**Small floor robot with bump sensing and an infrared identity beacon**

**Background**

We run robotics courses at customers' sites and build our own fleet. Groups of robots drive in a walled indoor arena. Infrared receivers round its edge must tell them apart.

**Goals**

- Drive at about 0.22 m/s, turn on the spot and climb our 1:12 ramp boards.
- Send the infrared signal to every side without gaps, from at least 160 mm above the floor.
- Notice contact with a wall at any forward heading, and tell which side it came from.
- Run a two-hour session on one of our 18650 cells (3.7 V, 2.5 Ah, 18.4 × 65 mm). Charge it in place overnight from our Micro-USB leads.
- Talk to the course computer by 2.4 GHz radio.
- Leave room for later additions: an upper board with a USB-B lead at the rear, and HC-SR04 range sensors (16 mm barrels, 26 mm apart) looking forward to the left and right.

**Constraints**

- Volume: 30 a year. It must be cheap; students break things.
- Fits a case pocket 185 long, 150 wide and 225 mm high. Mass at most 400 g.
- Survives 90 N straight back on its front (a wall at full speed), 5 N back on its top (an overhanging edge), and 10 N when somebody snatches it up by the top.
- A tall wall must meet the base before the top.
- Dry indoor use; carried in vans that reach 60 °C.
- One switch must cut all power to the loads.
- Wheels, motors and sensors must be replaceable on site with hand tools.
- The maker is a small printing and electronics workshop. There is no money for moulds, and one technician assembles everything.

---

Positions are in mm from the floor under the middle of the axle.

## What the arena does to the robot

**1. Load cases.** At the 400 g limit and 0.22 m/s the robot carries ½ × 0.4 × 0.22² = 9.7 mJ. A 90 N stop absorbs that in 2 × 9.7 / 90 = 0.22 mm, so that is the blow of a nearly rigid front, and the hull must carry all of it. The ramp asks 0.4 × 9.81 / 12 = 0.33 N, plus about 0.1 N of rolling drag. The 5 N push high up decides the beacon's support.

## Driving, turning and ramps

**2. Two driven wheels and a ball.** Four driven wheels need two more motors and drag their tyres sideways in a turn. A steered wheel would have to be driven too, and turn by 90°, to spin the robot on the spot. I use 42 mm wheels, 112 apart, with a 12 mm steel ball 46 ahead of the axle.

**3. Gearmotors.** A 100 rpm N20 gives π × 0.042 × 100 / 60 = 0.22 m/s. On the ramp each wheel needs 0.43 / 2 × 0.021 = 0.005 N m, against 0.03 rated. The tyre slips at about 0.02 N m, well below the 0.1 N m stall. A wheel carries under 2 N, 7 mm from the gearbox face, so the gearbox's own bushes suffice. There are no encoders, to save cost; software must trim drift.

**4. A skid under the tail.** I estimate the centre of gravity 8 ahead of the axle and 38 up. The nose then lifts above 9.81 × 8 / 38 = 2.1 m/s², while the tyres can give 2 × 0.02 / 0.021 / 0.32 = 6 m/s². A skid 6 above the floor catches the tail. With the wheels at a ramp's foot its sole drops 62 / 12 = 5.2, which leaves 0.8. At the front the lowest screw heads are 4 up and reach 36.5 ahead of the ball, where the ramp has risen 3.0.

## Meeting walls

**5. A fixed rail with levers ahead of it.** A floating bumper would sense every heading, but needs guides, springs and a second large print. I fix the rail to the hull, 6.2 wide and 8 high, and put three lever switches under its shelf. They trip 1.4 (centre) or 2.2 (sides) before the rail touches. At 0.22 m/s that is 6 to 10 ms, too short to stop, so at full speed the rail takes the blow. The blades flex until it does.

**6. Strength of the shelf.** The blow lands 2.5 above the middle of the 3 mm shelf. Where the shelf meets the prow, over 50 wide, that gives 90 × 2.5 / (50 × 3² / 6) = 3 MPa, plus 0.6 MPa of compression.

**7. The gaps between levers.** The centre lever trips at walls from 6° right to 32° left, the side ones from 38° to 61° each way. An accelerometer is meant to cover the rest. The gaps stay open until the levers change as asked below.

## Holding the beacon high

**8. Mast at the front.** A mast over the axle would stand on the cell. At 54 ahead it rises from a collar behind the front wall, and the 69.5 mm disc ends 1.25 behind the rail's nose. Further forward the disc would soon meet a wall first.

**9. Steel tube, not a printed post.** The 5 N acts 116 above the collar: 580 N mm. A solid 5 mm printed post would see 580 / 12.3 = 47 MPa, about what PETG bears even along its layers. A 5 × 1 stainless tube sees 580 / 10.7 = 54 MPa, and 608 / 10 = 61 MPa at the flat for its lower set screw, against a yield near 200, and the beacon's wires run inside it. In the hull the column is thinnest between the two front slots, about 5 by 11.6: 705 / (5 × 11.6² / 6) = 6 MPa.

**10. Eleven fixed emitters.** A turning emitter needs a motor and a slip ring. Eleven emitters stand 32.7° apart. Each sits at radius 27 behind an 8 mm window, whose outer edges lie 7.5 further out and pass atan(4 / 7.5) = 28° each way. Half the spacing is 16.4°, so neighbouring beams meet 27 × sin 28° / sin 11.6° = 63 from the mast, 28 outside the rim. A 4.8 mm window would pass only 17° and leave gaps out to 0.4 m. The frames keep 2.4 mm on each side of a window. The emitters must themselves spread at least 30° each way.

## Cell, electronics and leads

**11. Cell lengthwise, spring at the rear.** A frontal blow presses the cell onto its plus stud; crosswise it would slide along its contacts. A blow on the tail can lift it off, so 1000 µF carries the controller for an estimated 7 ms while its radio only listens. Sending drains it sooner; how long the cell stays off must be measured. A screwed frame keeps the cell down.

**12. One controller board, low in the prow.** It carries the radio, 0.5 A charger, step-up to 6 V, motor bridges and the slide switch that cuts every load. Its Micro-USB socket is to look up into the open tub. Socket, chips and emitters are not in the model yet. The antenna sits inside the left cheek, away from the steel ball and mast.

**13. Leads that unplug.** All board leads end in plugs. The floor slot is 5.2 wide and passes the centre switch's 4.5 mm plug. The beacon's smaller plug drops through a 3.5 mm square way under the mast.

## One printed hull

**14. PETG for every print.** PLA softens near the vans' 60 °C; PETG lasts to about 70. Tub, rail, fenders, cradle and collar are one print, which saves joints and the technician's time. Each cheek faces 40° outward and has two 16.5 mm holes, 26 apart, for a range sensor. Four posts and a rear port await the upper board.

## Making, at 30 a year

- **Hull:** printed floor down, so layers run round walls and rail; supports carry the wheel arches and the openings' roofs.
- **Small prints:** each has a flat face for the bed. The motor clamps lie on their sides, so that layers follow the strap.
- **Threads:** 27 M2 and two M3 heat-set inserts, each stopped by a shoulder.
- **Mast:** sawn tube, faced and chamfered, then two flats and a wire slot milled.
- **Boards:** FR4, etched and soldered in house.
- **Bought:** gearmotors, wheels, ball unit, switches, cell holder, antenna, connectors and screws.

## Assembly and service

1. Melt in the inserts; screw on the ball's holder and the skid.
2. Screw on the bump switches, lead their wires in and trim each blade to its trip point.
3. Lay in the motors, screw down the clamps and push on the wheels.
4. Fit the cell holder, motor connectors, antenna and controller, then the cell and its frame.
5. Draw the beacon's crimped wires through the mast, then push them into their plugs.
6. Build the beacon upside down on its lid; slide the tray over the mast and screw it on.
7. Stand the mast in its collar, tighten the set screw on its flat and plug in all leads, the cell's last.

A motor comes out after its wheel, the cell's frame, two clamp screws and the cable tie round its connector; a bump switch after its plug and two screws, and the new blade must be trimmed. A cell change takes four screws, and USB power must then wake the protection circuit.

## Check against the brief

The model that follows does not yet have the added front switch, the further-reaching side blades, the added emitters or the mast's move asked for below; all hold up its release.

- **Speed, 0.22 m/s, and turning on the spot:** met on the flat by calculation.
- **1:12 ramps:** met as drawn, with 0.8 mm to spare at the skid and 1 at the front screws; squashed tyres and steps at the boards' edges are to be tested. A step over 1 mm would strike the screws, so the buyer must still say how high the edges are.
- **Signal all round, above 160:** height met, windows from 183 up; the beams reach about 12° a side past the middle between them and leave gaps only within 28 mm of the rim. That close in it is missed, for a receiver in a wall just ahead, and more emitters, set nearer the rim, must close the gap; the signal's strength beyond is to be tested.
- **Contact at any forward heading:** missed by the levers outside their ranges, and the centre one cannot tell left from right; the accelerometer's help with both is to be tested. A pair of front switches, one turned to each side, must replace the centre one; their angles, and side blades that reach past 61°, have to be worked out until all ranges meet and run on to nearly 90° each way, at the cost of a fourth switch, plug and input.
- **Two hours:** to be tested. The cell allows 2.5 / 2 = 1.25 A on average; peaks reach 1.5 A and level driving takes at most 0.13 + 0.35 + 0.2 = 0.7 A, or 1.4 Ah, but stopping at 3.6 V leaves a good part of the charge unused; the cell's discharge curve must show what remains.
- **Charging in place:** planned, with the socket and charger still to be drawn; 2.5 Ah at 0.5 A takes over 5 h, so overnight.
- **Radio:** module chosen, not yet drawn; range to be tested.
- **Size:** met, 164.7 × 136.3 × 201.4 in 185 × 150 × 225.
- **Mass:** met by estimate, about 320 g of 400.
- **90 N:** met, about 4 MPa in the shelf against PETG's 47.
- **5 N on top:** met; at the cone's top, 201 up, 5 × 141 / 10 = 71 MPa in the mast (yield 200) and 7 MPa in the hull (some 20 across layers).
- **10 N lift:** met in the lid, about 15 MPa of 47; the set screws' hold is to be tested.
- **Base meets a wall first:** by 1.25 mm as drawn; a mast that leans 0.5° forward uses that up, so the prints' lean must be worked out and the mast moved back to suit; to be tested.
- **60 °C:** met for the prints' shape, 10 below PETG's limit; the set screws' grip after such heat is to be tested. A cell is then at its usual storage limit, so the buyer must be asked to carry cells apart, in a cool box.
- **One switch:** met; the 3 A slide switch feeds every load, 1.5 A at peak.
- **Later additions:** holes, posts and port are there. The loose leads now loop above the posts and must be laid anew under an upper board. A range sensor in the left cheek would cover the antenna, which must then move.
- **Service with hand tools:** met for wheels, motors and bump switches, if spares come with leads soldered on; the accelerometer is changed with its board.
- **Cost:** not costed; parts and hours must be added up before release. Trimming three blades by hand, four with the added front switch, is the labour I would watch.

design.py (build123d, millimetres) builds the pieces and their assembly, and ends with product, the parts list, where each made piece names the folder of its shop programs. Its other words: bodies: what moves as one, the first standing still; joins: how the copies of a body hold; joints: a tree, each at 0 in the pose drawn; flexible: thin and springy; rolls: how it runs on the floor; cables: drawn only; order: each copy with the way it comes from, and how far; show: about six seconds of the product at work; along: threaded on before the wire is fixed; in_place: wound, tied or threaded where it sits; yearly: how many are made in a year; spec: the ratings, loads, sizes and flows of such a product; drives: what moves each axis. Part 1 of 2:

FILE: design.py
"""Two-wheeled fleet robot with a bumper rail and an infrared beacon on a mast.

The front is toward -y, the robot's left toward +x, and the origin lies on the floor under the axle.
"""

import math

from build123d import *


SIDES = (1, -1)
UP = (Align.CENTER, Align.CENTER, Align.MIN)
DOWN = (Align.CENTER, Align.CENTER, Align.MAX)
LEAD_IN = 0.4

# Fasteners: M2 pan, ultra-low and countersunk heads and M3 set screws, all in brass heat-set inserts.
# The screws are bought with a nylon locking patch, and the inserts' knurls stand proud of the holes; both are drawn plain
M2, M2_CLEAR, M2_HEAD, M2_HEAD_H = 2, 2.4, 4, 1.6
LOW_HEAD_H, LOW_SCREW_L = 0.6, 10
SUNK_HEAD, SUNK_L = 4.48, 5
M3, M3_CLEAR, SET_SCREW_L = 3, 3.2, 6
M2_INSERT, M3_INSERT, INSERT_L, M3_INSERT_L, INSERT_BOSS_D = 3, 4, 3, 4, 7
INSERT_LEAD_IN, INSERT_HOLE, M3_SHOULDER = 0.3, 4.2, 1  # each insert stops on a shoulder, with a relief beyond for the melt

# Wheel, 42 x 18 for a 3 mm D shaft
WHEEL_D, WHEEL_W, WHEEL_INSET = 42, 18, 2
RIM_D, RIM_BORE = 33, 30
HUB_D, HUB_FROM, HUB_TO, HUB_GRIP = 8, 3.5, 12, 0.02  # grips on the flat only, so that it goes on with under 30 N
WEB_FROM, WEB_T, SPOKES, SPOKE_W = 7, 2.5, 6, 3
LUGS, GROOVE_W, GROOVE_DEPTH, SHOULDER_R = 24, 2.2, 1.4, 2
AXLE_Z = WHEEL_D / 2

# N20 gearmotor
MOTOR_X = 49
MOTOR_W, MOTOR_H, GEARS_L, CAN_L = 12, 10, 9, 15
SHAFT_D, SHAFT_FLAT, SHAFT_L = 3, 2.5, 10
BUSH_D, BUSH_H, FACE_SCREWS = 4, 0.8, 9
TAB_APART, TAB_L, TAB_W = 8, 3, 1.8
CAN_END_X = MOTOR_X - GEARS_L - CAN_L

# Tub
BELLY_Z, FLOOR_T, WALL, PROW_WALL = 11, 3, 4, 5
FLOOR_Z = BELLY_Z + FLOOR_T
NOSE_Z, RIM_Z = 58, 55
NOSE_Y, FACET_ANGLE, CREASE_X, CHEEK_ANGLE = -71.5, 10, 20, 40
FLANK_X, CORNER_R = 55.8, 3
TAIL_X, TAIL_Y, TAIL_R, TAIL_CORNER_R, TAIL_STEP_Y = 53.6, 71, 150, 20, 8
CREASE_Y = NOSE_Y + CREASE_X * math.tan(math.radians(FACET_ANGLE))
CORNER_Y = CREASE_Y + (FLANK_X - CREASE_X) * math.tan(math.radians(CHEEK_ANGLE))
FENDER_R, FENDER_X, FENDER_EDGE_R, WELL_R, WELL_X = 27.5, 63, 2, 23, 45
CREST_W, CREST_Z, CREST_RISE = 51, 62.6, 1.2
PORT_X, PORT_Z, PORT = 11, 53.8, 11.6  # clears a USB-B socket

# Openings in the prow
EYE_D, EYE_AT, EYE_PITCH, EYE_Z = 16.5, 9.5, 26, 45.6  # HC-SR04 range sensor
SLOT_W, SLOT_H, SLOT_AT, SLOT_Z = 14, 7.6, 10.6, 44.4
PEEP_D, PEEP_Z = 4.5, 27
NOTCH_W, NOTCH_AT, NOTCH_Z, NOTCH_DEPTH = 13, 24.5, 18, 8
WIRE_SLOT_L, WIRE_SLOT_W, WIRE_SLOT_Y = 22, 5.2, -62  # passes the centre switch's JST PH plug

# Bumper rail
RAIL_APEX_Y, RAIL_NOSE_R, RAIL_ANGLE, RAIL_W, RAIL_H, RAIL_EDGE = -103, 40, 41, 6.2, 8, 0.6
RAIL_Y = RAIL_APEX_Y + RAIL_NOSE_R * (1 / math.cos(math.radians(RAIL_ANGLE)) - 1)
RAIL_NOSE_W = 7.4  # the rail is flat behind its nose, over the centre switch
RAIL_CORNER_X, RAIL_CORNER_R, RAIL_FLARE, RAIL_END_Y = 65, 22, 7, -21
RAIL_CORNER_Y = RAIL_APEX_Y + RAIL_CORNER_X * math.tan(math.radians(RAIL_ANGLE))
RAIL_Z = BELLY_Z + RAIL_H
RAIL_HOLE_D, RAIL_HOLE_AT = 3, 42.5
SHELF_END_Y = -40
STRUT_AT, STRUT_ANGLE, STRUT_W, STRUT_L, STRUT_Z = 3.2, 33, 5.2, 9.6, 27

# Subminiature lever switch, 20 x 10
SWITCH_L, SWITCH_H, SWITCH_T, SWITCH_FOOT = 19.8, 10.2, 6.4, 2.9
SWITCH_PITCH, SWITCH_HOLE = 9.5, 2.35
HINGE_X, HINGE_Y, LEVER_W, LEVER_T, LEVER_LIFT, LEVER_SWING = -8.6, 7.6, 3.6, 0.3, 12.5, 10.5
PLUNGER_X, PLUNGER_D, LUG_L, LUG_H = -2.5, 2, 2.2, 0.8
TERMINALS_X, TERMINAL_W, TERMINAL_L, TERMINAL_T, TERMINAL_EYE = (-8, 0.8, 8), 3.2, 6.4, 0.5, 1.6
# Beyond the plunger each lever's spring blade is set outward, and trimmed on the robot to take up the scatter of switch and print.
# Its tip stands 3.7 (centre) or 4.5 (sides) ahead of the rail and trips 1.4 or 2.2 ahead of it. Once the plunger is home the blade
# flexes, by 1.6 at most, until the rail takes the blow; case and hinge lie behind the rail at every heading. The blade is drawn stiff
LEVER_ROOT, BLADE_L, BLADE_SET = 7.5, 11, 8
BLADE_AT = (HINGE_X + LEVER_ROOT * math.cos(math.radians(LEVER_LIFT)), HINGE_Y + LEVER_ROOT * math.sin(math.radians(LEVER_LIFT)), SWITCH_T / 2)
CENTRE_SETBACK, SIDE_SETBACK, SIDE_SWITCH_AT = 9.5, 8.7, 66

# Mast and its boss. The mast stands so far back that the disc stays inside the rail at every heading.
MAST_Y, MAST_D, MAST_BORE, SOCKET_D, SOCKET_DEPTH = -54, 5, 3, 5.3, 15
BOSS_W, BOSS_Z, BOSS_FOOT_Y, BOSS_TOP_Y, BOSS_BACK_Y = 12, 73, -70.2, -65.4, -57.2
GUSSET_FROM, GUSSET_TO, GUSSET_TOP_TO, GUSSET_Z, GUSSET_T, GUSSET_BACK = 5, 14.2, 6.4, 70.5, 3.8, 1
COLLAR_Z, COLLAR_R, CORBEL_Z = 66, 3, 34
COLLAR_BACK = SOCKET_D / 2 + M3_SHOULDER + M3_INSERT_L
PLUG_WAY = 3.5  # a square way under the socket passes the beacon's plug
MAST_Z, MAST_L = COLLAR_Z - SOCKET_DEPTH, 147
FLAT_DEPTH, FLAT_L, FLATS_AT = 0.3, 5, (9, 143.5)  # seats of the set screws
MAST_SLOT_W, MAST_SLOT_L, MAST_CHAMFER = 2.4, 15.5, 0.3  # lets the wires out inside the disc

# Disc
DISC_Z, DISC_D, TRAY_H, LID_T = 180.6, 69.5, 6.8, 1.4
WINDOWS, WINDOW_W, SILL_H, FRAME_W, FRAME_DEPTH, PANEL_DEPTH = 11, 8, 2.4, 12.8, 5.5, 0.8
CONE_D, CONE_TOP_D, CONE_H, CONE_EDGE_R = 20.2, 11.2, 12.6, 2.5
TRAY_WALL, CONE_PAD_D = 2.4, 8
LID_SCREW_COUNT, LID_SCREW_R = 3, 16
BEACON_D, BEACON_T, BEACON_HOLE, LED_R = 57.5, 1, 7, 27
BEACON_SOCKET = (0, -13.5)
LID_Z = DISC_Z + TRAY_H
BEACON_Z = LID_Z - BEACON_T  # the board hangs under the lid with its parts downward

# 18650 cell, its holder and the cradle round it
CELL_D, CELL_L, CELL_Y = 18.4, 65, 25.5
HOLDER_L, HOLDER_W, HOLDER_H, HOLDER_WALL = 77, 21, 20, 1.5
HOLDER_SCREWS, HOLDER_HOLE, HOLDER_SINK, HOLDER_LEAD_X, HOLDER_LEAD_Z = 36, 3.2, 5.6, 6.5, 2.5
HOLDER_Z = BELLY_Z + INSERT_HOLE  # on a pad, which gives its inserts their shoulders
CONTACT_T, CONTACT_W, CONTACT_H, CONTACT_STUD, SPRING_WIRE, RIVET_D = 0.4, 15, 13, 0.7, 0.7, 3
CRADLE_PLAY, CRADLE_X, CRADLE_Z, CRADLE_FRONT_Y = 0.3, 15.4, 35.4, -20
CLIP_X, CLIP_L, CLIP_T, CLIP_SCREW_X, CLIP_SHOULDER_Y = 17.6, 30, 2.4, 11.6, 3
STRIP_FROM, STRIP_TO = 10.4, 15
BRIDGE_Y, BRIDGE_W, TAIL_SCREW_X, TAIL_SCREW_Y = 50, 7, 14.3, 61  # holds the cell's far end down
CLIP_SCREW_Y = (CRADLE_FRONT_Y + CELL_Y - HOLDER_L / 2 - CRADLE_PLAY) / 2
LEAD_SLOT_W, LEAD_SLOT_L, FINGER_W, FINGER_Y = 16, 2.6, 20, 29
CELL_Z = HOLDER_WALL + CELL_D / 2

# Posts for an upper board: x, y and the top of the web that ties each to the cradle
POSTS = [(-18.8, 10, 30), (24, -13, 39), (-20.8, 53, 43), (25.6, 48, 39)]
POST_D, POST_Z, POST_HOLE, POST_HOLE_DEPTH = 7, 44, 2.4, 8

# Motor seats and clamps
SEAT_Z = AXLE_Z - MOTOR_H / 2
SEAT_PLAY, END_PLAY, SEAT_RIB, SEAT_RIB_H = 0.2, 0.3, 1.6, 2
CLAMP_X, CLAMP_L, CLAMP_WALL, CLAMP_TOP, CLAMP_SLIT = 34, 11.4, 2.2, 3.2, 0.3
EAR_Y, EAR_T, CLAMP_SCREW_Y = 14, 4.2, 10.4

# In-line motor connectors, JST XH wire to wire, each under a cable tie
INLINE_X, INLINE_Y, INLINE_L, INLINE_W, INLINE_H = 33, 36, 19, 7.4, 5.6
TIE_W, TIE_T, TIE_HEAD, TIE_PLAY = 2.5, 1, 4, 0.3

# Ball castor, its holder, and the skid that catches the tail in a hard start
CASTOR_Y, BALL_D, CUP_D, CUP_H, CASTOR_OUT = -46, 12, 18, 9.5, 6.5
CASTOR_RIM_D, CASTOR_RIM_T, CASTOR_LIP = 22, 2, 2.5
CASTOR_BORE, CASTOR_HOLE, CASTOR_RING_D, CASTOR_SCREW_X, CASTOR_EAR_D = 18.3, 18.6, 24, 15, 8
CASTOR_HOLDER_T = BELLY_Z - CASTOR_OUT
SKID_Y, SKID_SCREW_X, SKID_W, SKID_H, SKID_EDGE_R = 58, 13, 12, 5, 2  # 6 clear of the floor, so that it passes the foot of a 1:12 ramp
SKID_T, SKID_RECESS_D = 2.8, 4.8  # under the sunk screw heads

# Controller board, laid out in the robot's x and y about its own middle
BOARD_Y, BOARD_Z, BOARD_T = -40, 19, 1.6
BOARD_FRONT, BOARD_BACK, BOARD_NOSE_X, BOARD_X, BOARD_CORNER_R = -18, 17.5, 20, 43, 2
BOARD_SHOULDER = BOARD_FRONT + (BOARD_X - BOARD_NOSE_X) * math.tan(math.radians(CHEEK_ANGLE))
BOARD_HOLES = [(side * x, y) for x, y in ((39, 13.5), (18, -14.3)) for side in SIDES]
BOARD_HOLE_D, BOARD_PROP, BOARD_PROP_D = 2.2, (0, 14.5), 4
BOARD_TOP = BOARD_Z + BOARD_T
# JST sockets: pitch, length, width, height, pins off the middle, pin hole, plug's height above the socket
PH = (2, 5.9, 4.5, 6, 0.55, 0.75, 2)
XH = (2.5, 7.4, 5.75, 7, 0.525, 1, 2.8)
SOCKET_WALL, SOCKET_FLOOR, PIN_L, PIN_W, PLUG_GRIP = 0.5, 1.2, 3.4, 0.5, 0.04
BATTERY_SOCKET = (-31, 13.5)
SOCKETS = {"left motor": (12, 14), "right motor": (-12, 14), "right bump": (31, 14),
           "left bump": (37, 5.5), "centre bump": (-21, -7)}
# JST SH sockets at both ends of the beacon's lead, whose plugs pass the tray's hole and the hull's socket
SH_PITCH, SH_L, SH_W, SH_H, SH_TOP_OFF, SH_SIDE_OFF = 1, 4, 2.9, 4.25, 0.45, 1.675
SH_NOSE_L, SH_NOSE_W, SH_NOSE_H, SH_PLUG_L, SH_PLUG_W, SH_PROUD = 2.6, 1.7, 3, 3, 2.8, 2
MAST_SOCKET = (21, -7)
RADIO_AT, COAX_AT, COAX_H, COAX_D = (0, -3.8), (-6, -8.7), 2.6, 1.13  # ESP32-C3-WROOM-02U and its U.FL socket
# Flex antenna, stuck upright inside the left cheek between its two holes, 17 above the board and 35 from castor and mast
ANTENNA_L, ANTENNA_W, ANTENNA_T, ANTENNA_JOINT = 15, 6, 0.2, 1.4
# Slide switch SPDT, 12.7 x 6.9
POWER_AT, POWER_L, POWER_W, POWER_H = (-33.5, 3.4), 12.7, 6.9, 8
KNOB_L, KNOB_W, KNOB_H, KNOB_TRAVEL = 4, 3, 4, 4
POWER_PINS, POWER_PIN_W, POWER_PIN_HOLE = (-4.7, 0, 4.7), 1.2, 1.6


def wall_plane(side, x, y, angle):
    """An upright face that runs back from (x, y) at that angle: its y is up and its z points out of the hull."""
    c, s = math.cos(math.radians(angle)), math.sin(math.radians(angle))
    return Plane((side * x, y, 0), x_dir=(c, side * s, 0), z_dir=(side * s, -c, 0))


def facet(side):
    return wall_plane(side, 0, NOSE_Y, FACET_ANGLE)


def cheek(side):
    return wall_plane(side, CREASE_X, CREASE_Y, CHEEK_ANGLE)


def rail_face(side):
    return wall_plane(side, 0, RAIL_APEX_Y, RAIL_ANGLE)


def axle(side):
    """The front of a gearbox, with z along its shaft."""
    return Plane((side * MOTOR_X, 0, AXLE_Z), x_dir=(0, side, 0), z_dir=(side, 0, 0))


def switch_plane(side):
    """Where a bump switch lies under the shelf: side 0 is the centre one, and the levers of the others point outward."""
    if side == 0:
        return Plane((0, RAIL_Y + CENTRE_SETBACK, BELLY_Z), x_dir=(1, 0, 0), z_dir=(0, 0, -1))
    face = rail_face(side)
    top = BELLY_Z if side > 0 else BELLY_Z - SWITCH_T
    return Plane(face.from_local_coords((side * SIDE_SWITCH_AT, top, -SIDE_SETBACK)), x_dir=face.x_dir * side, z_dir=(0, 0, -side))


def from_above(places, z, y0=0):
    return [Location((x, y0 + y, z)) for x, y in places]


def from_below(places, z):
    return [Location((x, y, z), (180, 0, 0)) for x, y in places]


def from_behind(y, z):
    return Location((0, y, z), (-90, 0, 0))


def polar(radius, count, start):
    turns = [math.radians(start + 360 * k / count) for k in range(count)]
    return [(radius * math.cos(a), radius * math.sin(a)) for a in turns]


SWITCHES = [switch_plane(side) for side in (0, 1, -1)]
SWITCH_SCREWS = [tuple(p.from_local_coords((side * SWITCH_PITCH / 2, 0, 0)))[:2] for p in SWITCHES for side in SIDES]
CASTOR_SCREWS = [(side * CASTOR_SCREW_X, CASTOR_Y) for side in SIDES]
SKID_SCREWS = [(side * SKID_SCREW_X, SKID_Y) for side in SIDES]
CLAMP_SCREWS = [(side * CLAMP_X, end * CLAMP_SCREW_Y) for side in SIDES for end in SIDES]
BOARD_SCREWS = [(x, BOARD_Y + y) for x, y in BOARD_HOLES]
TAIL_SCREWS = [(side * TAIL_SCREW_X, TAIL_SCREW_Y) for side in SIDES]
CLIP_SCREWS = [(side * CLIP_SCREW_X, CLIP_SCREW_Y) for side in SIDES] + TAIL_SCREWS
HOLDER_SCREW_PLACES = [(0, CELL_Y + end * HOLDER_SCREWS / 2) for end in SIDES]
LID_SCREWS = polar(LID_SCREW_R, LID_SCREW_COUNT, 90)
HULL_INSERTS = (from_below(SWITCH_SCREWS + CASTOR_SCREWS + SKID_SCREWS + HOLDER_SCREW_PLACES, BELLY_Z)
                + from_above(CLAMP_SCREWS, SEAT_Z) + from_above(BOARD_SCREWS, BOARD_Z) + from_above(CLIP_SCREWS, CRADLE_Z))
SET_SCREW_ZS = [MAST_Z + z for z in FLATS_AT]


def insert_seat(outer, length, relief, depth):
    """The room for a heat-set insert, down from its mouth: lead-in, bore, shoulder and relief."""
    with BuildPart() as seat:
        with BuildSketch(Plane.XZ):
            Polygon((0, 0), (0, -depth), (relief / 2, -depth), (relief / 2, -length), (outer / 2, -length),
                    (outer / 2, -INSERT_LEAD_IN), (outer / 2 + INSERT_LEAD_IN, 0), align=None)
        revolve(axis=Axis.Z)
    return seat.part


def m2_seat():
    return insert_seat(M2_INSERT, INSERT_L, M2_CLEAR, INSERT_HOLE)


def m3_seat():
    """Its relief runs on into the mast's socket."""
    return insert_seat(M3_INSERT, M3_INSERT_L, M3_CLEAR, COLLAR_BACK)


def tub_plan(wall=0, prow_wall=0, step_y=0):
    """The hull from above, inside walls of that thickness; at step_y the flanks step in to the narrower tail."""
    x = FLANK_X + prow_wall - wall
    corner_y = CREASE_Y + (x - CREASE_X) * math.tan(math.radians(CHEEK_ANGLE))
    with BuildSketch() as prow:
        Polygon((0, NOSE_Y), (CREASE_X, CREASE_Y), (x, corner_y), (x, step_y + prow_wall),
                (-x, step_y + prow_wall), (-x, corner_y), (-CREASE_X, CREASE_Y), align=None)
        if wall:
            offset(amount=-prow_wall, kind=Kind.INTERSECTION)
        else:
            fillet(prow.vertices().group_by(Axis.Y)[2], CORNER_R)
    with BuildSketch() as tail:
        with Locations((0, TAIL_Y - TAIL_R)):
            Circle(TAIL_R - wall)
        Rectangle(2 * (TAIL_X - wall), 2 * TAIL_Y, align=(Align.CENTER, Align.MIN), mode=Mode.INTERSECT)
        fillet(tail.vertices().group_by(Axis.Y)[1], TAIL_CORNER_R - wall)
    return prow.sketch + tail.sketch


def rail_plan(inset):
    """The bumper from above, that far inside its outer face, run on to the axle."""
    end_x = RAIL_CORNER_X - RAIL_CORNER_Y * math.tan(math.radians(RAIL_FLARE))
    with BuildSketch() as plan:
        Polygon((0, RAIL_APEX_Y), (RAIL_CORNER_X, RAIL_CORNER_Y), (end_x, 0), (-end_x, 0), (-RAIL_CORNER_X, RAIL_CORNER_Y), align=None)
        if inset:
            offset(amount=-inset, kind=Kind.INTERSECTION)
        fillet(plan.vertices().group_by(Axis.Y)[1], RAIL_CORNER_R - inset)
        fillet(plan.vertices().group_by(Axis.Y)[0], RAIL_NOSE_R - inset)
        if inset:
            split(bisect_by=Plane.XZ.offset(-RAIL_Y - RAIL_NOSE_W), keep=Keep.BOTTOM)
            fillet(plan.vertices().group_by(Axis.Y)[0], RAIL_CORNER_R)
    return plan.sketch


def bumper():
    """The rail, the shelf that carries the switches, and the two struts."""
    with BuildPart() as rail:
        extrude(Plane.XY.offset(BELLY_Z) * rail_plan(0), RAIL_H)
        extrude(Plane.XY.offset(FLOOR_Z) * rail_plan(RAIL_W), RAIL_H, mode=Mode.SUBTRACT)
        chamfer(rail.edges().group_by(Axis.Z)[-1], RAIL_EDGE)
        with BuildSketch(Plane.XY.offset(BELLY_Z)):  # the shelf ends beyond the side switches
            add(rail_plan(RAIL_W))
            with Locations((0, SHELF_END_Y)):
                Rectangle(4 * FENDER_X, -RAIL_Y, align=(Align.CENTER, Align.MIN), mode=Mode.INTERSECT)
        extrude(amount=FLOOR_T, mode=Mode.SUBTRACT)
        split(bisect_by=Plane.XZ.offset(-RAIL_END_Y))
        for side in SIDES:
            root = cheek(side).from_local_coords((side * STRUT_AT, 0, 0))
            way = Vector(side * math.cos(math.radians(STRUT_ANGLE)), -math.sin(math.radians(STRUT_ANGLE)))
            with BuildSketch(Plane(root, x_dir=way, z_dir=way.cross(Vector(0, 0, 1)))):
                Polygon((-1, BELLY_Z), (STRUT_L, BELLY_Z), (STRUT_L, RAIL_Z), (0, STRUT_Z), (-1, STRUT_Z), align=None)
            extrude(amount=STRUT_W / 2, both=True)
            with BuildSketch(rail_face(side)):
                with Locations((side * RAIL_HOLE_AT, BELLY_Z + RAIL_H / 2)):
                    Circle(RAIL_HOLE_D / 2)
            extrude(amount=-RAIL_W / 2, mode=Mode.SUBTRACT)
    return rail.part


def fender():
    """The round end of the left flank and the arch that stands out from it."""
    with BuildPart() as arch:
        with BuildSketch(Plane.YZ.offset(FLANK_X - WALL)):
            with Locations(Location((0, AXLE_Z), -90)):
                Circle(FENDER_R)
        extrude(amount=FENDER_X - FLANK_X + WALL)
        fillet(arch.edges().filter_by(GeomType.CIRCLE).sort_by(Axis.X)[-1], FENDER_EDGE_R)
        with BuildSketch(Plane.YZ.offset(FLANK_X - WALL)):
            with Locations(Location((0, AXLE_Z), -90)):
                Circle(RIM_Z - AXLE_Z)
        extrude(amount=WALL)
        split(bisect_by=Plane.XY.offset(BELLY_Z))
    return arch.part


def crest():
    """The raised, arched middle of the rear wall."""
    half, shoulder = CREST_W / 2, CREST_Z - CREST_RISE
    with BuildPart() as block:
        with BuildSketch(Plane.XZ):
            with BuildLine():
                Polyline((-half, shoulder), (-half, RIM_Z), (half, RIM_Z), (half, shoulder))
                ThreePointArc((half, shoulder), (0, CREST_Z), (-half, shoulder))
            make_face()
        extrude(amount=-TAIL_Y - WALL)
        extrude(Plane.XY.offset(BELLY_Z) * tub_plan(), CREST_Z, mode=Mode.INTERSECT)
    return block.part


def mast_boss():
    """A block with a leaning face and a round back between two gussets, and behind it the mast's collar on a corbel."""
    wall_y = NOSE_Y + PROW_WALL
    lean = (BOSS_TOP_Y - BOSS_FOOT_Y) / (BOSS_Z - NOSE_Z)
    with BuildPart() as boss:
        with BuildSketch(Plane.XY.offset(CORBEL_Z)):
            with Locations((0, BOSS_BACK_Y - BOSS_W / 2)):
                Circle(BOSS_W / 2)
                Rectangle(BOSS_W, BOSS_W, align=(Align.CENTER, Align.MAX))
        extrude(amount=BOSS_Z - CORBEL_Z)
        with BuildSketch(Plane.XY.offset(CORBEL_Z)) as collar:
            with Locations((0, wall_y)):
                Rectangle(BOSS_W, MAST_Y + COLLAR_BACK - wall_y, align=(Align.CENTER, Align.MIN))
            fillet(collar.vertices().group_by(Axis.Y)[-1], COLLAR_R)
        extrude(amount=COLLAR_Z - CORBEL_Z)
        with BuildSketch(Plane.YZ):
            Polygon((BOSS_FOOT_Y, CORBEL_Z), (wall_y, CORBEL_Z), (wall_y + BOSS_Z - CORBEL_Z, BOSS_Z),
                    (BOSS_TOP_Y, BOSS_Z), (BOSS_FOOT_Y, NOSE_Z), align=None)
        extrude(amount=BOSS_W, both=True, mode=Mode.INTERSECT)
        for side in SIDES:
            for z, reach in ((NOSE_Z, GUSSET_TO), (GUSSET_Z, GUSSET_TOP_TO)):
                back = GUSSET_BACK + lean * (z - NOSE_Z) + GUSSET_T / 2
                middle = facet(side).from_local_coords((side * (GUSSET_FROM + reach) / 2, z, -back))
                with BuildSketch(Plane(middle, x_dir=facet(side).x_dir, z_dir=(0, 0, 1))):
                    Rectangle(reach - GUSSET_FROM, GUSSET_T)
            loft(ruled=True)
    return boss.part


def motor_seat():
    """The pad under the left gearmotor: ribs take the gearbox's sides, and a lip each end of the motor."""
    half = MOTOR_W / 2 + SEAT_PLAY
    with BuildPart() as seat:
        with BuildSketch(Plane.XY.offset(BELLY_Z)):
            with Locations(((MOTOR_X + CAN_END_X) / 2, 0)):
                Rectangle(GEARS_L + CAN_L + 2 * (END_PLAY + SEAT_RIB), 2 * (half + SEAT_RIB))
        extrude(amount=SEAT_Z + SEAT_RIB_H - BELLY_Z)
        with Locations(((MOTOR_X + CAN_END_X) / 2, 0, SEAT_Z)):
            Box(GEARS_L + CAN_L + 2 * END_PLAY, 2 * half, MOTOR_H, align=UP, mode=Mode.SUBTRACT)
        chamfer(seat.faces().sort_by(Axis.Z)[-1].inner_wires()[0].edges(), LEAD_IN)
        with Locations((CLAMP_X, 0, SEAT_Z)):  # the clamp drops between the ribs' ends
            Box(CLAMP_L + 2 * SEAT_PLAY, 2 * EAR_Y, MOTOR_H, align=UP, mode=Mode.SUBTRACT)
            Box(CLAMP_L + 2 * SEAT_PLAY, 2 * EAR_Y, SEAT_Z - BELLY_Z, align=DOWN)
    return seat.part


def make_hull():
    with BuildPart() as hull:
        extrude(Plane.XY.offset(BELLY_Z) * tub_plan(), NOSE_Z - BELLY_Z)
        with BuildSketch(Plane.YZ):  # the rim falls along the cheeks
            Polygon((CREASE_Y, NOSE_Z), (CORNER_Y, RIM_Z), (TAIL_Y + WALL, RIM_Z), (TAIL_Y + WALL, BOSS_Z), (CREASE_Y, BOSS_Z), align=None)
        extrude(amount=FENDER_X, both=True, mode=Mode.SUBTRACT)
        add([crest(), fender(), mirror(fender(), Plane.YZ, mode=Mode.PRIVATE), bumper()])
        extrude(Plane.XY.offset(FLOOR_Z) * tub_plan(WALL, PROW_WALL, TAIL_STEP_Y), CREST_Z, mode=Mode.SUBTRACT)
        for side in SIDES:  # wheel wells
            with Locations(Plane((side * WELL_X, 0, AXLE_Z), x_dir=(0, 0, -1), z_dir=(side, 0, 0))):
                Cylinder(WELL_R, WHEEL_D, align=UP, mode=Mode.SUBTRACT)
        add([mast_boss(), motor_seat(), mirror(motor_seat(), Plane.YZ, mode=Mode.PRIVATE)])

        # Openings in the walls
        for side in SIDES:
            with BuildSketch(cheek(side)):
                with Locations((side * EYE_AT, EYE_Z), (side * (EYE_AT + EYE_PITCH), EYE_Z)):
                    Circle(EYE_D / 2)
            extrude(amount=-PROW_WALL - LEAD_IN, mode=Mode.SUBTRACT)
            with BuildSketch(cheek(side)):  # the side switches' wires come in here
                with Locations((side * NOTCH_AT, BELLY_Z)):
                    Rectangle(NOTCH_W, 2 * (NOTCH_Z - BELLY_Z))
            extrude(amount=-NOTCH_DEPTH, mode=Mode.SUBTRACT)
            with BuildSketch(facet(side)):
                with Locations((side * SLOT_AT, SLOT_Z)):
                    Rectangle(SLOT_W, SLOT_H)
                with Locations((side * SLOT_AT, PEEP_Z)):
                    Circle(PEEP_D / 2)
            extrude(amount=-2 * PROW_WALL, mode=Mode.SUBTRACT)
        with Locations((PORT_X, TAIL_Y, PORT_Z)):
            Box(PORT, 4 * WALL, PORT, mode=Mode.SUBTRACT)

        # Cell cradle and posts
        with Locations((0, CRADLE_FRONT_Y, FLOOR_Z)):
            Box(2 * CRADLE_X, TAIL_Y - WALL / 2 - CRADLE_FRONT_Y, CRADLE_Z - FLOOR_Z, align=(Align.CENTER, Align.MIN, Align.MIN))
        with Locations(*from_above(TAIL_SCREWS, FLOOR_Z)):
            Cylinder(INSERT_BOSS_D / 2, CRADLE_Z - FLOOR_Z, align=UP)
        with BuildSketch(Plane.XY.offset(CRADLE_Z)):
            with Locations((0, CELL_Y)):
                Rectangle(HOLDER_W + 2 * CRADLE_PLAY, HOLDER_L + 2 * CRADLE_PLAY)
        extrude(amount=HOLDER_Z - CRADLE_Z, mode=Mode.SUBTRACT)
        chamfer(hull.edges(Select.LAST).group_by(Axis.Z)[-1], LEAD_IN)
        with Locations((0, CELL_Y + HOLDER_L / 2, HOLDER_Z)):  # the holder's leads rise behind it
            Box(LEAD_SLOT_W, 2 * LEAD_SLOT_L, CRADLE_Z - HOLDER_Z, align=UP, mode=Mode.SUBTRACT)
        with BuildSketch(Plane.YZ):  # finger and thumb take the cell by its sides
            with Locations((FINGER_Y, CRADLE_Z)):
                RectangleRounded(FINGER_W, FINGER_W + 2, FINGER_W / 3)
        extrude(amount=CRADLE_X, both=True, mode=Mode.SUBTRACT)
        for x, y, web_z in POSTS:
            with Locations((x, y, FLOOR_Z)):
                Cylinder(POST_D / 2, POST_Z - FLOOR_Z, align=UP)
            root = CLIP_X + CRADLE_PLAY if y < 0 else CRADLE_X  # each web stands clear of the cell clip
            with Locations((math.copysign(root, x), y, FLOOR_Z)):
                Box(abs(x) - root, POST_D - 0.6, web_z - FLOOR_Z, align=(Align.MIN if x > 0 else Align.MAX, Align.CENTER, Align.MIN))
            with Locations((x, y, POST_Z)):
                Cylinder(POST_HOLE / 2, POST_HOLE_DEPTH, align=DOWN, mode=Mode.SUBTRACT)

        # Bosses under the controller
        with BuildSketch(Plane.XY.offset(FLOOR_Z)):
            with Locations(*BOARD_SCREWS):
                Circle(INSERT_BOSS_D / 2)
            with Locations((BOARD_PROP[0], BOARD_Y + BOARD_PROP[1])):
                Circle(BOARD_PROP_D / 2)
        extrude(amount=BOARD_Z - FLOOR_Z)
        with Locations(*from_above(CASTOR_SCREWS + SWITCH_SCREWS, BELLY_Z)):  # pads over the inserts that go in from below
            Cylinder(INSERT_BOSS_D / 2, INSERT_HOLE, align=UP)

        # Holes through the floor
        with BuildSketch(Plane.XY.offset(BELLY_Z)):
            with Locations((0, CASTOR_Y)):
                Circle(CASTOR_HOLE / 2)
            with Locations((0, WIRE_SLOT_Y)):
                SlotOverall(WIRE_SLOT_L, WIRE_SLOT_W)
            with Locations(*[(side * INLINE_X, INLINE_Y + end * (INLINE_W + TIE_T + TIE_PLAY) / 2) for side in SIDES for end in SIDES]):
                Rectangle(TIE_W + 2 * TIE_PLAY, TIE_T + TIE_PLAY)
        extrude(amount=FLOOR_T + 1, mode=Mode.SUBTRACT)
        with Locations(*HULL_INSERTS):
            add(m2_seat(), mode=Mode.SUBTRACT)
        with Locations(*from_above(HOLDER_SCREW_PLACES, HOLDER_Z)):  # the sunk heads reach through the holder's floor
            CounterSinkHole(M2_CLEAR / 2, M2_CLEAR / 2 + INSERT_LEAD_IN, INSERT_HOLE - INSERT_L, 90)

        # Mast socket, with the set screw behind it
        with Locations((0, MAST_Y, COLLAR_Z)):
            CounterSinkHole(SOCKET_D / 2, SOCKET_D / 2 + LEAD_IN, SOCKET_DEPTH, 90)
            Box(PLUG_WAY, PLUG_WAY, COLLAR_Z - CORBEL_Z, align=DOWN, mode=Mode.SUBTRACT)
        with Locations(from_behind(MAST_Y + COLLAR_BACK, SET_SCREW_ZS[0])):
            add(m3_seat(), mode=Mode.SUBTRACT)
    return hull.part


def make_motor_clamp():
    """Stands as it is printed: z runs along the motor and y is up in the robot, from the motor's axis."""
    foot = CLAMP_SLIT - MOTOR_H / 2
    with BuildPart() as clamp:
        with BuildSketch() as section:
            with Locations((0, foot)):
                Rectangle(MOTOR_W + 2 * CLAMP_WALL, MOTOR_H + CLAMP_TOP - CLAMP_SLIT, align=(Align.CENTER, Align.MIN))
                Rectangle(2 * EAR_Y, EAR_T, align=(Align.CENTER, Align.MIN))
            fillet(section.vertices().group_by(Axis.Y)[-1], CLAMP_WALL)
        extrude(amount=CLAMP_L / 2, both=True)
        with BuildSketch():  # takes the N20 can, 12 across and 10 over its flats
            Circle(MOTOR_W / 2 + SEAT_PLAY)
            Rectangle(MOTOR_W + 2 * SEAT_PLAY, MOTOR_H, align=(Align.CENTER, Align.MAX))
            Rectangle(2 * MOTOR_W, MOTOR_H, mode=Mode.INTERSECT)
        extrude(amount=CLAMP_L / 2, both=True, mode=Mode.SUBTRACT)
        chamfer(clamp.edges().filter_by(Axis.Z).group_by(Axis.Y)[0].sort_by(Axis.X)[1:3], LEAD_IN)
        with BuildSketch(Plane.XZ):
            with GridLocations(2 * CLAMP_SCREW_Y, 0, 2, 1):
                Circle(M2_CLEAR / 2)
        extrude(amount=MOTOR_H, mode=Mode.SUBTRACT)
    return clamp.part


def make_cell_clip():
    """A frame on the cradle, in the robot's x and y: a plate over the cell's front, a strip on each wall and a bridge over its far end."""
    window_y = CRADLE_FRONT_Y + CLIP_L
    with BuildPart() as clip:
        with BuildSketch() as plan:
            with Locations((0, CRADLE_FRONT_Y)):
                Rectangle(2 * CLIP_X, CLIP_SHOULDER_Y + CLIP_X - STRIP_TO - CRADLE_FRONT_Y, align=(Align.CENTER, Align.MIN))
                fillet(plan.vertices().group_by(Axis.Y)[0], 2)
                chamfer(plan.vertices().group_by(Axis.Y)[-1], CLIP_X - STRIP_TO)
                Rectangle(2 * STRIP_TO, TAIL_SCREW_Y - CRADLE_FRONT_Y, align=(Align.CENTER, Align.MIN))
            with Locations(*TAIL_SCREWS):
                Circle(INSERT_BOSS_D / 2)
            for y, length in ((window_y, BRIDGE_Y - window_y), (BRIDGE_Y + BRIDGE_W, CLIP_L)):
                with Locations((0, y)):
                    RectangleRounded(2 * STRIP_FROM, length, 2, align=(Align.CENTER, Align.MIN), mode=Mode.SUBTRACT)
        extrude(amount=CLIP_T)
        with Locations(*CLIP_SCREWS):
            Hole(M2_CLEAR / 2)
    return clip.part


def make_castor_holder():
    with BuildPart() as holder:
        with BuildSketch() as plan:
            Circle(CASTOR_RING_D / 2)
            SlotCenterToCenter(2 * CASTOR_SCREW_X, CASTOR_EAR_D)
            fillet(plan.vertices().filter_by(lambda v: abs(v.X) < CASTOR_RING_D / 2 and abs(v.Y) > 1), 3)
        extrude(amount=CASTOR_HOLDER_T)
        Hole(CASTOR_BORE / 2)  # the ball unit's 18 mm cup is set in epoxy; its rim takes the load
        chamfer(holder.edges(Select.LAST).filter_by(GeomType.CIRCLE), LEAD_IN)
        with GridLocations(2 * CASTOR_SCREW_X, 0, 2, 1):
            Hole(M2_CLEAR / 2)
    return holder.part


def make_tail_skid():
    """Stands as it is printed, with its sole up."""
    with BuildPart() as skid:
        with BuildSketch():
            SlotCenterToCenter(2 * SKID_SCREW_X, SKID_W)
        extrude(amount=SKID_H)
        fillet(skid.edges().group_by(Axis.Z)[-1], SKID_EDGE_R)
        with Locations((0, 0, SKID_H)):
            with GridLocations(2 * SKID_SCREW_X, 0, 2, 1):
                CounterBoreHole(M2_CLEAR / 2, SKID_RECESS_D / 2, SKID_H - SKID_T)
    return skid.part


def make_mast():
    with BuildPart() as mast:
        with BuildSketch():
            Circle(MAST_D / 2)
            Circle(MAST_BORE / 2, mode=Mode.SUBTRACT)
        extrude(amount=MAST_L)
        chamfer(mast.edges().filter_by(GeomType.CIRCLE).group_by(SortBy.RADIUS)[-1], MAST_CHAMFER)
        with Locations(*[(0, MAST_D / 2, z) for z in FLATS_AT]):
            Box(MAST_D, 2 * FLAT_DEPTH, FLAT_L, mode=Mode.SUBTRACT)
        with BuildSketch(Plane.XZ):
            with Locations((0, MAST_L)):
                SlotOverall(2 * MAST_SLOT_L, MAST_SLOT_W, rotation=90)
        extrude(amount=MAST_D, mode=Mode.SUBTRACT)
    return mast.part


def make_disc_tray():
    radius = DISC_D / 2
    with BuildPart() as tray:
        Cylinder(radius, TRAY_H, align=UP)
        chamfer(tray.edges().group_by(Axis.Z)[0], LEAD_IN)
        with BuildSketch(Plane.XY.offset(SILL_H)):  # the room for the board
            Circle(radius - TRAY_WALL)
            with PolarLocations(radius, WINDOWS, -90):
                Rectangle(2 * FRAME_DEPTH, FRAME_W, mode=Mode.SUBTRACT)
        extrude(amount=TRAY_H, mode=Mode.SUBTRACT)
        with BuildSketch(Plane.XY.offset(SILL_H)):  # the panels lie back between the window frames
            Circle(radius + PANEL_DEPTH)
            Circle(radius - PANEL_DEPTH, mode=Mode.SUBTRACT)
            with PolarLocations(radius, WINDOWS, -90):
                Rectangle(2 * FRAME_DEPTH, FRAME_W, mode=Mode.SUBTRACT)
        extrude(amount=TRAY_H, mode=Mode.SUBTRACT)
        with BuildSketch(Plane.XY.offset(SILL_H)):
            with PolarLocations(radius, WINDOWS, -90):
                Rectangle(2 * FRAME_DEPTH + 1, WINDOW_W)
        extrude(amount=TRAY_H, mode=Mode.SUBTRACT)
        with Locations(*LID_SCREWS):  # bosses under the board
            Cylinder(INSERT_BOSS_D / 2, TRAY_H - BEACON_T, align=UP)
        with Locations(*from_above(LID_SCREWS, TRAY_H - BEACON_T)):
            add(m2_seat(), mode=Mode.SUBTRACT)
        Hole(SOCKET_D / 2)
        chamfer(tray.edges(Select.LAST).filter_by(GeomType.CIRCLE), LEAD_IN)
    return tray.part


def make_disc_lid():
    screw_z = SET_SCREW_ZS[1] - LID_Z
    with BuildPart() as lid:
        Cylinder(DISC_D / 2, LID_T, align=UP)
        chamfer(lid.edges().group_by(Axis.Z)[-1], LEAD_IN)
        with Locations((0, 0, LID_T)):
            Cone(CONE_D / 2, CONE_TOP_D / 2, CONE_H, align=UP)
        fillet(lid.edges().group_by(Axis.Z)[-1], CONE_EDGE_R)
        with BuildSketch(Plane.XZ):  # an upright pad behind the cone gives the insert a square face
            with Locations((0, screw_z)):
                Circle(CONE_PAD_D / 2)
                Rectangle(CONE_PAD_D, screw_z, align=(Align.CENTER, Align.MAX))
        extrude(amount=-COLLAR_BACK)
        with Locations((0, COLLAR_BACK, LID_T)):
            Box(CONE_D, CONE_D, CONE_H, align=(Align.CENTER, Align.MIN, Align.MIN), mode=Mode.SUBTRACT)
        with Locations(Plane.XY.rotated((180, 0, 0))):  # blind socket: the disc hangs on the mast's end
            CounterSinkHole(SOCKET_D / 2, SOCKET_D / 2 + LEAD_IN, MAST_Z + MAST_L - LID_Z, 90)
        with Locations(from_behind(COLLAR_BACK, screw_z)):
            add(m3_seat(), mode=Mode.SUBTRACT)
        with Locations(*LID_SCREWS):
            Hole(M2_CLEAR / 2)
    return lid.part


def socket_pins(at, series):
    return [(at[0] + side * series[0] / 2, at[1]) for side in (-1, 1)]


def controller_plan():
    with BuildSketch() as plan:
        Polygon((BOARD_NOSE_X, BOARD_FRONT), (BOARD_X, BOARD_SHOULDER), (BOARD_X, BOARD_BACK),
                (-BOARD_X, BOARD_BACK), (-BOARD_X, BOARD_SHOULDER), (-BOARD_NOSE_X, BOARD_FRONT), align=None)
        fillet(plan.vertices(), BOARD_CORNER_R)
    return plan.sketch


def make_controller_board():
    with BuildPart() as board:
        extrude(controller_plan(), BOARD_T)
        with Locations(*BOARD_HOLES):
            Hole(BOARD_HOLE_D / 2)
        with Locations(*[pin for at in SOCKETS.values() for pin in socket_pins(at, PH)]):
            Hole(PH[5] / 2)
        with Locations(*socket_pins(BATTERY_SOCKET, XH)):
            Hole(XH[5] / 2)
        with Locations(*[(POWER_AT[0] + x, POWER_AT[1]) for x in POWER_PINS]):
            Hole(POWER_PIN_HOLE / 2)
    return board.part


def make_beacon_board():
    with BuildPart() as board:
        Cylinder(BEACON_D / 2, BEACON_T, align=UP)
        Hole(BEACON_HOLE / 2)
        with Locations(*LID_SCREWS):
            Hole(BOARD_HOLE_D / 2)
    return board.part


# Bought parts

def make_gearmotor():
    end = -GEARS_L - CAN_L
    with BuildPart() as motor:
        Box(MOTOR_W, MOTOR_H, 1.5, align=DOWN)  # front plate
        with Locations((0, 0, 1 - GEARS_L)):
            Box(MOTOR_W, MOTOR_H, 1, align=DOWN)
        with Locations(*[(side * (MOTOR_W / 2 - 1.1), side * (1.1 - MOTOR_H / 2), -0.5) for side in SIDES]):
            Cylinder(1, GEARS_L - 1, align=DOWN)  # posts between the plates
        with Locations((-1.8, -1.8, 0.8 - GEARS_L)):
            Cylinder(2.9, 3.2, align=UP)  # a middle gear
        Cylinder(BUSH_D / 2, BUSH_H, align=UP)
        Cylinder(SHAFT_D / 2 + 0.03, 4, mode=Mode.SUBTRACT)
        with GridLocations(FACE_SCREWS, 0, 2, 1):
            Cylinder(0.8, 4, mode=Mode.SUBTRACT)
        with BuildSketch(Plane.XY.offset(-GEARS_L)):
            Circle(MOTOR_W / 2)
            Rectangle(MOTOR_W + 1, MOTOR_H, mode=Mode.INTERSECT)
        extrude(amount=-CAN_L)
        with Locations((0, 0, end)):
            Cylinder(2.5, 1, align=DOWN)  # rear bearing
            with GridLocations(TAB_APART, 0, 2, 1):
                Box(0.4, TAB_W, TAB_L, align=DOWN)
    return motor.part


def make_gearmotor_shaft():
    with BuildPart() as shaft:
        with Locations((0, 0, -4.5)):
            Cylinder(SHAFT_D / 2, SHAFT_L + 4.5, align=UP)
        with Locations((0, SHAFT_FLAT - SHAFT_D / 2, BUSH_H + 0.2)):
            Box(SHAFT_D, SHAFT_D, SHAFT_L, align=(Align.CENTER, Align.MIN, Align.MIN), mode=Mode.SUBTRACT)
        with BuildSketch(Plane.XY.offset(-4.5)):
            Circle(3.3)
            with PolarLocations(3.5, 22):
                Rectangle(0.9, 0.5)  # teeth of the last gear
        extrude(amount=2.8)
    return shaft.part


def make_wheel_hub():
    with BuildPart() as hub:
        with BuildSketch(Plane.XY.offset(-WHEEL_INSET)):
            Circle(RIM_D / 2)
            Circle(RIM_BORE / 2, mode=Mode.SUBTRACT)
        extrude(amount=WHEEL_W)
        with BuildSketch(Plane.XY.offset(WEB_FROM)):
            with PolarLocations(0, SPOKES):
                Rectangle((RIM_D + RIM_BORE) / 4, SPOKE_W, align=(Align.MIN, Align.CENTER))
        extrude(amount=WEB_T)
        with Locations((0, 0, HUB_FROM)):
            Cylinder(HUB_D / 2, HUB_TO - HUB_FROM, align=UP)
        with BuildSketch():  # blind D bore for the N20 shaft
            Circle(SHAFT_D / 2)
            with Locations((0, SHAFT_FLAT - SHAFT_D / 2 - HUB_GRIP)):
                Rectangle(SHAFT_D, SHAFT_D, align=(Align.CENTER, Align.MIN), mode=Mode.SUBTRACT)
        extrude(amount=SHAFT_L, mode=Mode.SUBTRACT)
        with Locations((0, 0, HUB_FROM)):
            Cone(SHAFT_D / 2 + LEAD_IN, SHAFT_FLAT - SHAFT_D / 2 - 0.1, 1, align=UP, mode=Mode.SUBTRACT)
    return hub.part


def make_tyre():
    with BuildPart() as tyre:
        with Locations((0, 0, -WHEEL_INSET)):
            Cylinder(WHEEL_D / 2, WHEEL_W, align=UP)
        fillet(tyre.edges().filter_by(GeomType.CIRCLE), SHOULDER_R)
        Hole(RIM_D / 2)
        with BuildSketch():
            with PolarLocations(WHEEL_D / 2, LUGS, 180 / LUGS):
                Rectangle(2 * GROOVE_DEPTH, GROOVE_W)
        extrude(amount=WHEEL_W, both=True, mode=Mode.SUBTRACT)
    return tyre.part


def make_castor_housing():
    middle = BALL_D / 2 - CASTOR_OUT
    mouth = math.sqrt(BALL_D ** 2 / 4 - (middle + CASTOR_LIP) ** 2)
    with BuildPart() as housing:
        Cylinder(CUP_D / 2, CUP_H, align=UP)
        fillet(housing.edges().group_by(Axis.Z)[-1], 2)
        Cylinder(CASTOR_RIM_D / 2, CASTOR_RIM_T, align=DOWN)
        Cone(mouth + 0.9, CUP_D / 2 + 0.5, CASTOR_LIP, align=DOWN)  # cover that keeps the ball in
        with Locations((0, 0, middle)):
            Sphere(BALL_D / 2 + 0.1, mode=Mode.SUBTRACT)
    return housing.part


def make_castor_ball():
    with BuildPart() as ball:
        with Locations((0, 0, BALL_D / 2 - CASTOR_OUT)):
            Sphere(BALL_D / 2)
    return ball.part


def make_switch_case():
    top = SWITCH_H - SWITCH_FOOT
    with BuildPart() as case:
        with Locations((0, top - SWITCH_H / 2)):
            Box(SWITCH_L, SWITCH_H, SWITCH_T, align=UP)
        chamfer(case.edges().filter_by(Axis.Z), 0.4)
        with Locations((HINGE_X + 0.2, top, 0)):  # a lug at each end of the hinge
            Box(LUG_L, LUG_H, SWITCH_T, align=(Align.CENTER, Align.MIN, Align.MIN))
        with Locations((HINGE_X, top, SWITCH_T / 2)):
            Box(2 * LUG_L, LUG_H, LEVER_W + 0.2, align=(Align.CENTER, Align.MIN, Align.CENTER), mode=Mode.SUBTRACT)
        with BuildSketch(Plane.XY.offset(SWITCH_T - 1.2)):  # joint of case and cover
            with Locations((0, top - SWITCH_H / 2)):
                Rectangle(SWITCH_L, SWITCH_H)
                Rectangle(SWITCH_L - 0.4, SWITCH_H - 0.4, mode=Mode.SUBTRACT)
        extrude(amount=0.15, mode=Mode.SUBTRACT)
        with GridLocations(SWITCH_PITCH, 0, 2, 1):
            Hole(SWITCH_HOLE / 2)
        with Locations((PLUNGER_X, top - 1.4, SWITCH_T / 2)):
            Box(PLUNGER_D + 0.9, 2.8, PLUNGER_D + 0.1, mode=Mode.SUBTRACT)  # the plunger's guide
        with Locations((HINGE_X, HINGE_Y, SWITCH_T / 2)):
            Cylinder(0.65, LEVER_W + 0.2, mode=Mode.SUBTRACT)  # groove for the lever's hinge
    return case.part


def make_switch_lever():
    under = (PLUNGER_X - HINGE_X) * math.tan(math.radians(LEVER_LIFT)) + HINGE_Y - 0.1
    foot = SWITCH_H - SWITCH_FOOT - 1
    with BuildPart() as lever:
        with Locations(Location((HINGE_X, HINGE_Y, SWITCH_T / 2), (0, 0, LEVER_LIFT))):
            Cylinder(0.6, LEVER_W)  # rolled end, the hinge
            Box(LEVER_ROOT + LEVER_T / 2, LEVER_T, LEVER_W, align=(Align.MIN, Align.CENTER, Align.CENTER))
        with Locations(Location(BLADE_AT, (0, 0, LEVER_LIFT + BLADE_SET))):
            Box(BLADE_L, LEVER_T, LEVER_W, align=(Align.MIN, Align.CENTER, Align.CENTER))
        with Locations(Location((PLUNGER_X, (under + foot) / 2, SWITCH_T / 2), (90, 0, 0))):
            Cylinder(PLUNGER_D / 2, under - foot)  # the plunger, which follows the lever
    return lever.part


def make_switch_terminals():
    with BuildPart() as tabs:
        with Locations(*[(x, -SWITCH_FOOT - TERMINAL_L / 2, SWITCH_T / 2) for x in TERMINALS_X]):
            Box(TERMINAL_T, TERMINAL_L, TERMINAL_W)
            with Locations(Location((0, -1, 0), (0, 90, 0))):
                Cylinder(TERMINAL_EYE / 2, 2, mode=Mode.SUBTRACT)
    return tabs.part


def make_cell_holder():
    with BuildPart() as tray:
        Box(HOLDER_L, HOLDER_W, HOLDER_H, align=UP)
        fillet(tray.edges().filter_by(Axis.Z), 1)
        with Locations((0, 0, HOLDER_WALL)):
            Box(HOLDER_L - 2 * HOLDER_WALL, HOLDER_W - 2.2, HOLDER_H, align=UP, mode=Mode.SUBTRACT)
            with GridLocations(HOLDER_SCREWS, 0, 2, 1):
                CounterSinkHole(HOLDER_HOLE / 2, HOLDER_SINK / 2, counter_sink_angle=90)
        with Locations((0, 0, HOLDER_H)):  # room for fingers
            Box(HOLDER_L / 2, 2 * HOLDER_W, HOLDER_H + 0.4, mode=Mode.SUBTRACT)
        with Locations(Location((0, 0, CELL_Z), (0, 90, 0))):  # for the contacts' rivets
            Cylinder(RIVET_D / 2, HOLDER_L, mode=Mode.SUBTRACT)
    return tray.part


def make_cell_contacts():
    """The plus stud at +x, and at -x the cone spring, 9.5 long when free and drawn as the cell presses it."""
    wall = HOLDER_L / 2 - HOLDER_WALL
    room = 2 * (wall - CONTACT_T) - CONTACT_STUD - CELL_L
    coil = Helix(pitch=(room - 0.3) / 3, height=room - 0.3, radius=5.5, cone_angle=-20)
    with BuildPart() as spring:
        with BuildSketch(Plane(coil @ 0, z_dir=coil % 0)):
            Circle(SPRING_WIRE / 2)
        sweep(path=coil, is_frenet=True)
    with BuildPart() as contacts:
        with Locations(*[(side * (wall - CONTACT_T / 2), 0, CELL_Z) for side in SIDES]):
            Box(CONTACT_T, CONTACT_W, CONTACT_H)
        with Locations(*[Location((side * wall, 0, CELL_Z), (0, side * 90, 0)) for side in SIDES]):
            Cylinder(RIVET_D / 2, HOLDER_WALL, align=UP)  # a rivet holds each in the tray as sold; its rolled rim is not drawn
        with Locations(Location((wall - CONTACT_T, 0, CELL_Z), (0, -90, 0))):
            Cylinder(3, CONTACT_STUD, align=UP)
        with Locations(Location((CONTACT_T - wall - 0.03, 0, CELL_Z), (0, 90, 0))):
            add(spring.part)
    return contacts.part


def make_cell():
    with BuildPart() as cell:
        Cylinder(CELL_D / 2, CELL_L - 1.2, align=UP)
        chamfer(cell.edges().filter_by(GeomType.CIRCLE), 0.4)
        Cylinder(3.3, CELL_L, align=UP)
    return cell.part


def jst_socket(series):
    """A two-way top-entry header; its origin lies on the board between its pins."""
    pitch, length, width, height, off, _, _ = series
    with BuildPart() as socket:
        with Locations((0, -off)):
            Box(length, width, height, align=UP)
        with Locations((0, -off, SOCKET_FLOOR)):
            Box(length - 2 * SOCKET_WALL, width - 2 * SOCKET_WALL, height, align=UP, mode=Mode.SUBTRACT)
        with Locations((0, width / 2 - off, SOCKET_FLOOR)):  # keyway
            Box(pitch, 2 * SOCKET_WALL, height, align=UP, mode=Mode.SUBTRACT)
        with GridLocations(pitch, 0, 2, 1):
            Box(PIN_W, PIN_W, 2 * PIN_L)
    return socket.part

def jst_plug(series):
    pitch, length, width, height, off, _, proud = series
    with BuildPart() as plug:
        with Locations((0, -off, SOCKET_FLOOR)):
            Box(length - 2 * SOCKET_WALL + PLUG_GRIP, width - 2 * SOCKET_WALL + PLUG_GRIP, height - SOCKET_FLOOR + proud, align=UP)
        with Locations((0, width / 2 - off - SOCKET_WALL, SOCKET_FLOOR)):  # key
            Box(pitch - 0.2, 2 * SOCKET_WALL, height - SOCKET_FLOOR, align=UP)
        with Locations((0, -off, height + proud)):  # grip
            Box(length, width, 0.8, align=DOWN)
        with GridLocations(pitch, 0, 2, 1):
            Box(PIN_W, PIN_W, 2 * PIN_L + 1, mode=Mode.SUBTRACT)
    return plug.part


def make_ph_socket():
    return jst_socket(PH)


def make_ph_plug():
    return jst_plug(PH)


def make_xh_socket():
    return jst_socket(XH)


def make_xh_plug():
    return jst_plug(XH)


def sh_socket(place):
    """A two-way surface-mount header; place is the middle of its closed end, with z toward its mouth."""
    with BuildPart() as socket:
        with Locations(place):
            Box(SH_L, SH_W, SH_H, align=UP)
            with Locations((0, 0, SH_H)):
                Box(SH_NOSE_L, SH_NOSE_W, SH_NOSE_H, align=DOWN, mode=Mode.SUBTRACT)
                with Locations((0, SH_NOSE_W / 2)):  # keyway
                    Box(SH_PITCH, 0.6, SH_NOSE_H, align=DOWN, mode=Mode.SUBTRACT)
    return socket.part


SH_UPRIGHT = Location((0, SH_TOP_OFF, 0))
SH_LYING = Location((0, -SH_SIDE_OFF, SH_W / 2), (-90, 0, 0))


def make_sh_top_socket():
    return sh_socket(SH_UPRIGHT)


def make_sh_side_socket():
    return sh_socket(SH_LYING)


def make_sh_plug():
    """Its origin lies at the closed end of its socket."""
    with BuildPart() as plug:
        with Locations((0, 0, SH_H)):
            Box(SH_PLUG_L, SH_PLUG_W, SH_PROUD, align=UP)
            Box(SH_NOSE_L + PLUG_GRIP, SH_NOSE_W + PLUG_GRIP, SH_NOSE_H, align=DOWN)
            with Locations((0, SH_NOSE_W / 2)):  # key
                Box(SH_PITCH - 0.2, 0.4, SH_NOSE_H, align=DOWN)
    return plug.part


def make_antenna():
    """Its sticky back lies on z = 0, and its lead is soldered on near its lower end."""
    with BuildPart() as antenna:
        with BuildSketch():
            RectangleRounded(ANTENNA_W, ANTENNA_L, 0.5)
        extrude(amount=ANTENNA_T)
        with Locations((0, 1 - ANTENNA_L / 2, ANTENNA_T)):
            Box(ANTENNA_W / 3, ANTENNA_L / 4, ANTENNA_JOINT, align=(Align.CENTER, Align.MIN, Align.MIN))
    return antenna.part


def make_inline_connector():
    with BuildPart() as pair:
        Box(INLINE_L - 6, INLINE_W, INLINE_H, align=UP)
        with Locations((0, 0, 0.6)):
            Box(INLINE_L, INLINE_W - 1.2, INLINE_H - 1.2, align=UP)
    return pair.part


def make_cable_tie():
    """Drawn closed round a connector and the floor, with its head beside the connector and its tail cut off."""
    with BuildPart() as tie:
        with BuildSketch(Plane.YZ):
            with Locations((0, (INLINE_H - FLOOR_T) / 2)):
                RectangleRounded(INLINE_W + 2 * TIE_T, INLINE_H + FLOOR_T + 2 * TIE_T, TIE_T)
                Rectangle(INLINE_W, INLINE_H + FLOOR_T, mode=Mode.SUBTRACT)
        extrude(amount=TIE_W / 2, both=True)
        with Locations((0, INLINE_W / 2, INLINE_H)):
            Box(TIE_HEAD, TIE_HEAD, TIE_HEAD - 1, align=(Align.CENTER, Align.MIN, Align.MAX))
    return tie.part


def make_power_switch():
    with BuildPart() as body:
        Box(POWER_L - 0.4, POWER_W - 0.4, POWER_H, align=UP)
        with Locations((0, 0, POWER_H)):
            Box(POWER_L, POWER_W, POWER_H - 0.8, align=DOWN)  # steel frame
            Box(KNOB_L + KNOB_TRAVEL + 0.2, KNOB_W + 0.2, 2, mode=Mode.SUBTRACT)
        with Locations(*[(x, 0, -1.2) for x in POWER_PINS]):
            Box(POWER_PIN_W, 0.4, 4)
    return body.part


def make_power_knob():
    with BuildPart() as knob:
        with Locations((-KNOB_TRAVEL / 2, 0, POWER_H - 0.95)):
            Box(KNOB_L, KNOB_W, KNOB_H + 0.95, align=UP)
    return knob.part


def make_pan_screw(length):
    with BuildPart() as screw:
        Cylinder(M2_HEAD / 2, M2_HEAD_H, align=UP)
        fillet(screw.edges().group_by(Axis.Z)[-1], 0.85)
        Cylinder(M2 / 2, length, align=DOWN)
        chamfer(screw.edges().group_by(Axis.Z)[0], 0.24)
        with Locations((0, 0, M2_HEAD_H)):  # cross recess
            Box(2, 0.45, 1.8, mode=Mode.SUBTRACT)
            Box(0.45, 2, 1.8, mode=Mode.SUBTRACT)
    return screw.part


def make_low_screw():
    with BuildPart() as screw:
        Cylinder(M2_HEAD / 2, LOW_HEAD_H, align=UP)
        fillet(screw.edges().group_by(Axis.Z)[-1], LOW_HEAD_H / 2)
        Cylinder(M2 / 2, LOW_SCREW_L, align=DOWN)
        chamfer(screw.edges().group_by(Axis.Z)[0], 0.24)
        with Locations((0, 0, LOW_HEAD_H)):  # cross recess
            Box(1.8, 0.45, 1, mode=Mode.SUBTRACT)
            Box(0.45, 1.8, 1, mode=Mode.SUBTRACT)
    return screw.part


def make_countersunk_screw():
    with BuildPart() as screw:
        Cone(M2 / 2, SUNK_HEAD / 2, (SUNK_HEAD - M2) / 2, align=DOWN)
        Cylinder(M2 / 2, SUNK_L, align=DOWN)
        chamfer(screw.edges().group_by(Axis.Z)[0], 0.2)
        with BuildSketch():
            RegularPolygon(0.65, 6, major_radius=False)
        extrude(amount=-0.88, mode=Mode.SUBTRACT)
    return screw.part


def make_set_screw():
    with BuildPart() as screw:
        Cylinder(M3 / 2, SET_SCREW_L, align=DOWN)
        chamfer(screw.edges().group_by(Axis.Z)[0], 0.35)
        with BuildSketch():
            RegularPolygon(0.75, 6, major_radius=False)
        extrude(amount=-2, mode=Mode.SUBTRACT)
    return screw.part


def make_insert(thread, outer, length):
    with BuildPart() as insert:
        Cylinder(outer / 2, length, align=DOWN)
        Hole(thread / 2)
    return insert.part


# Places
AXLES = [axle(side).location for side in SIDES]
# The spring lies at the rear, so that a bump presses the cell onto its plus stud.
ON_HOLDER = Location((0, CELL_Y, HOLDER_Z), (0, 0, -90))
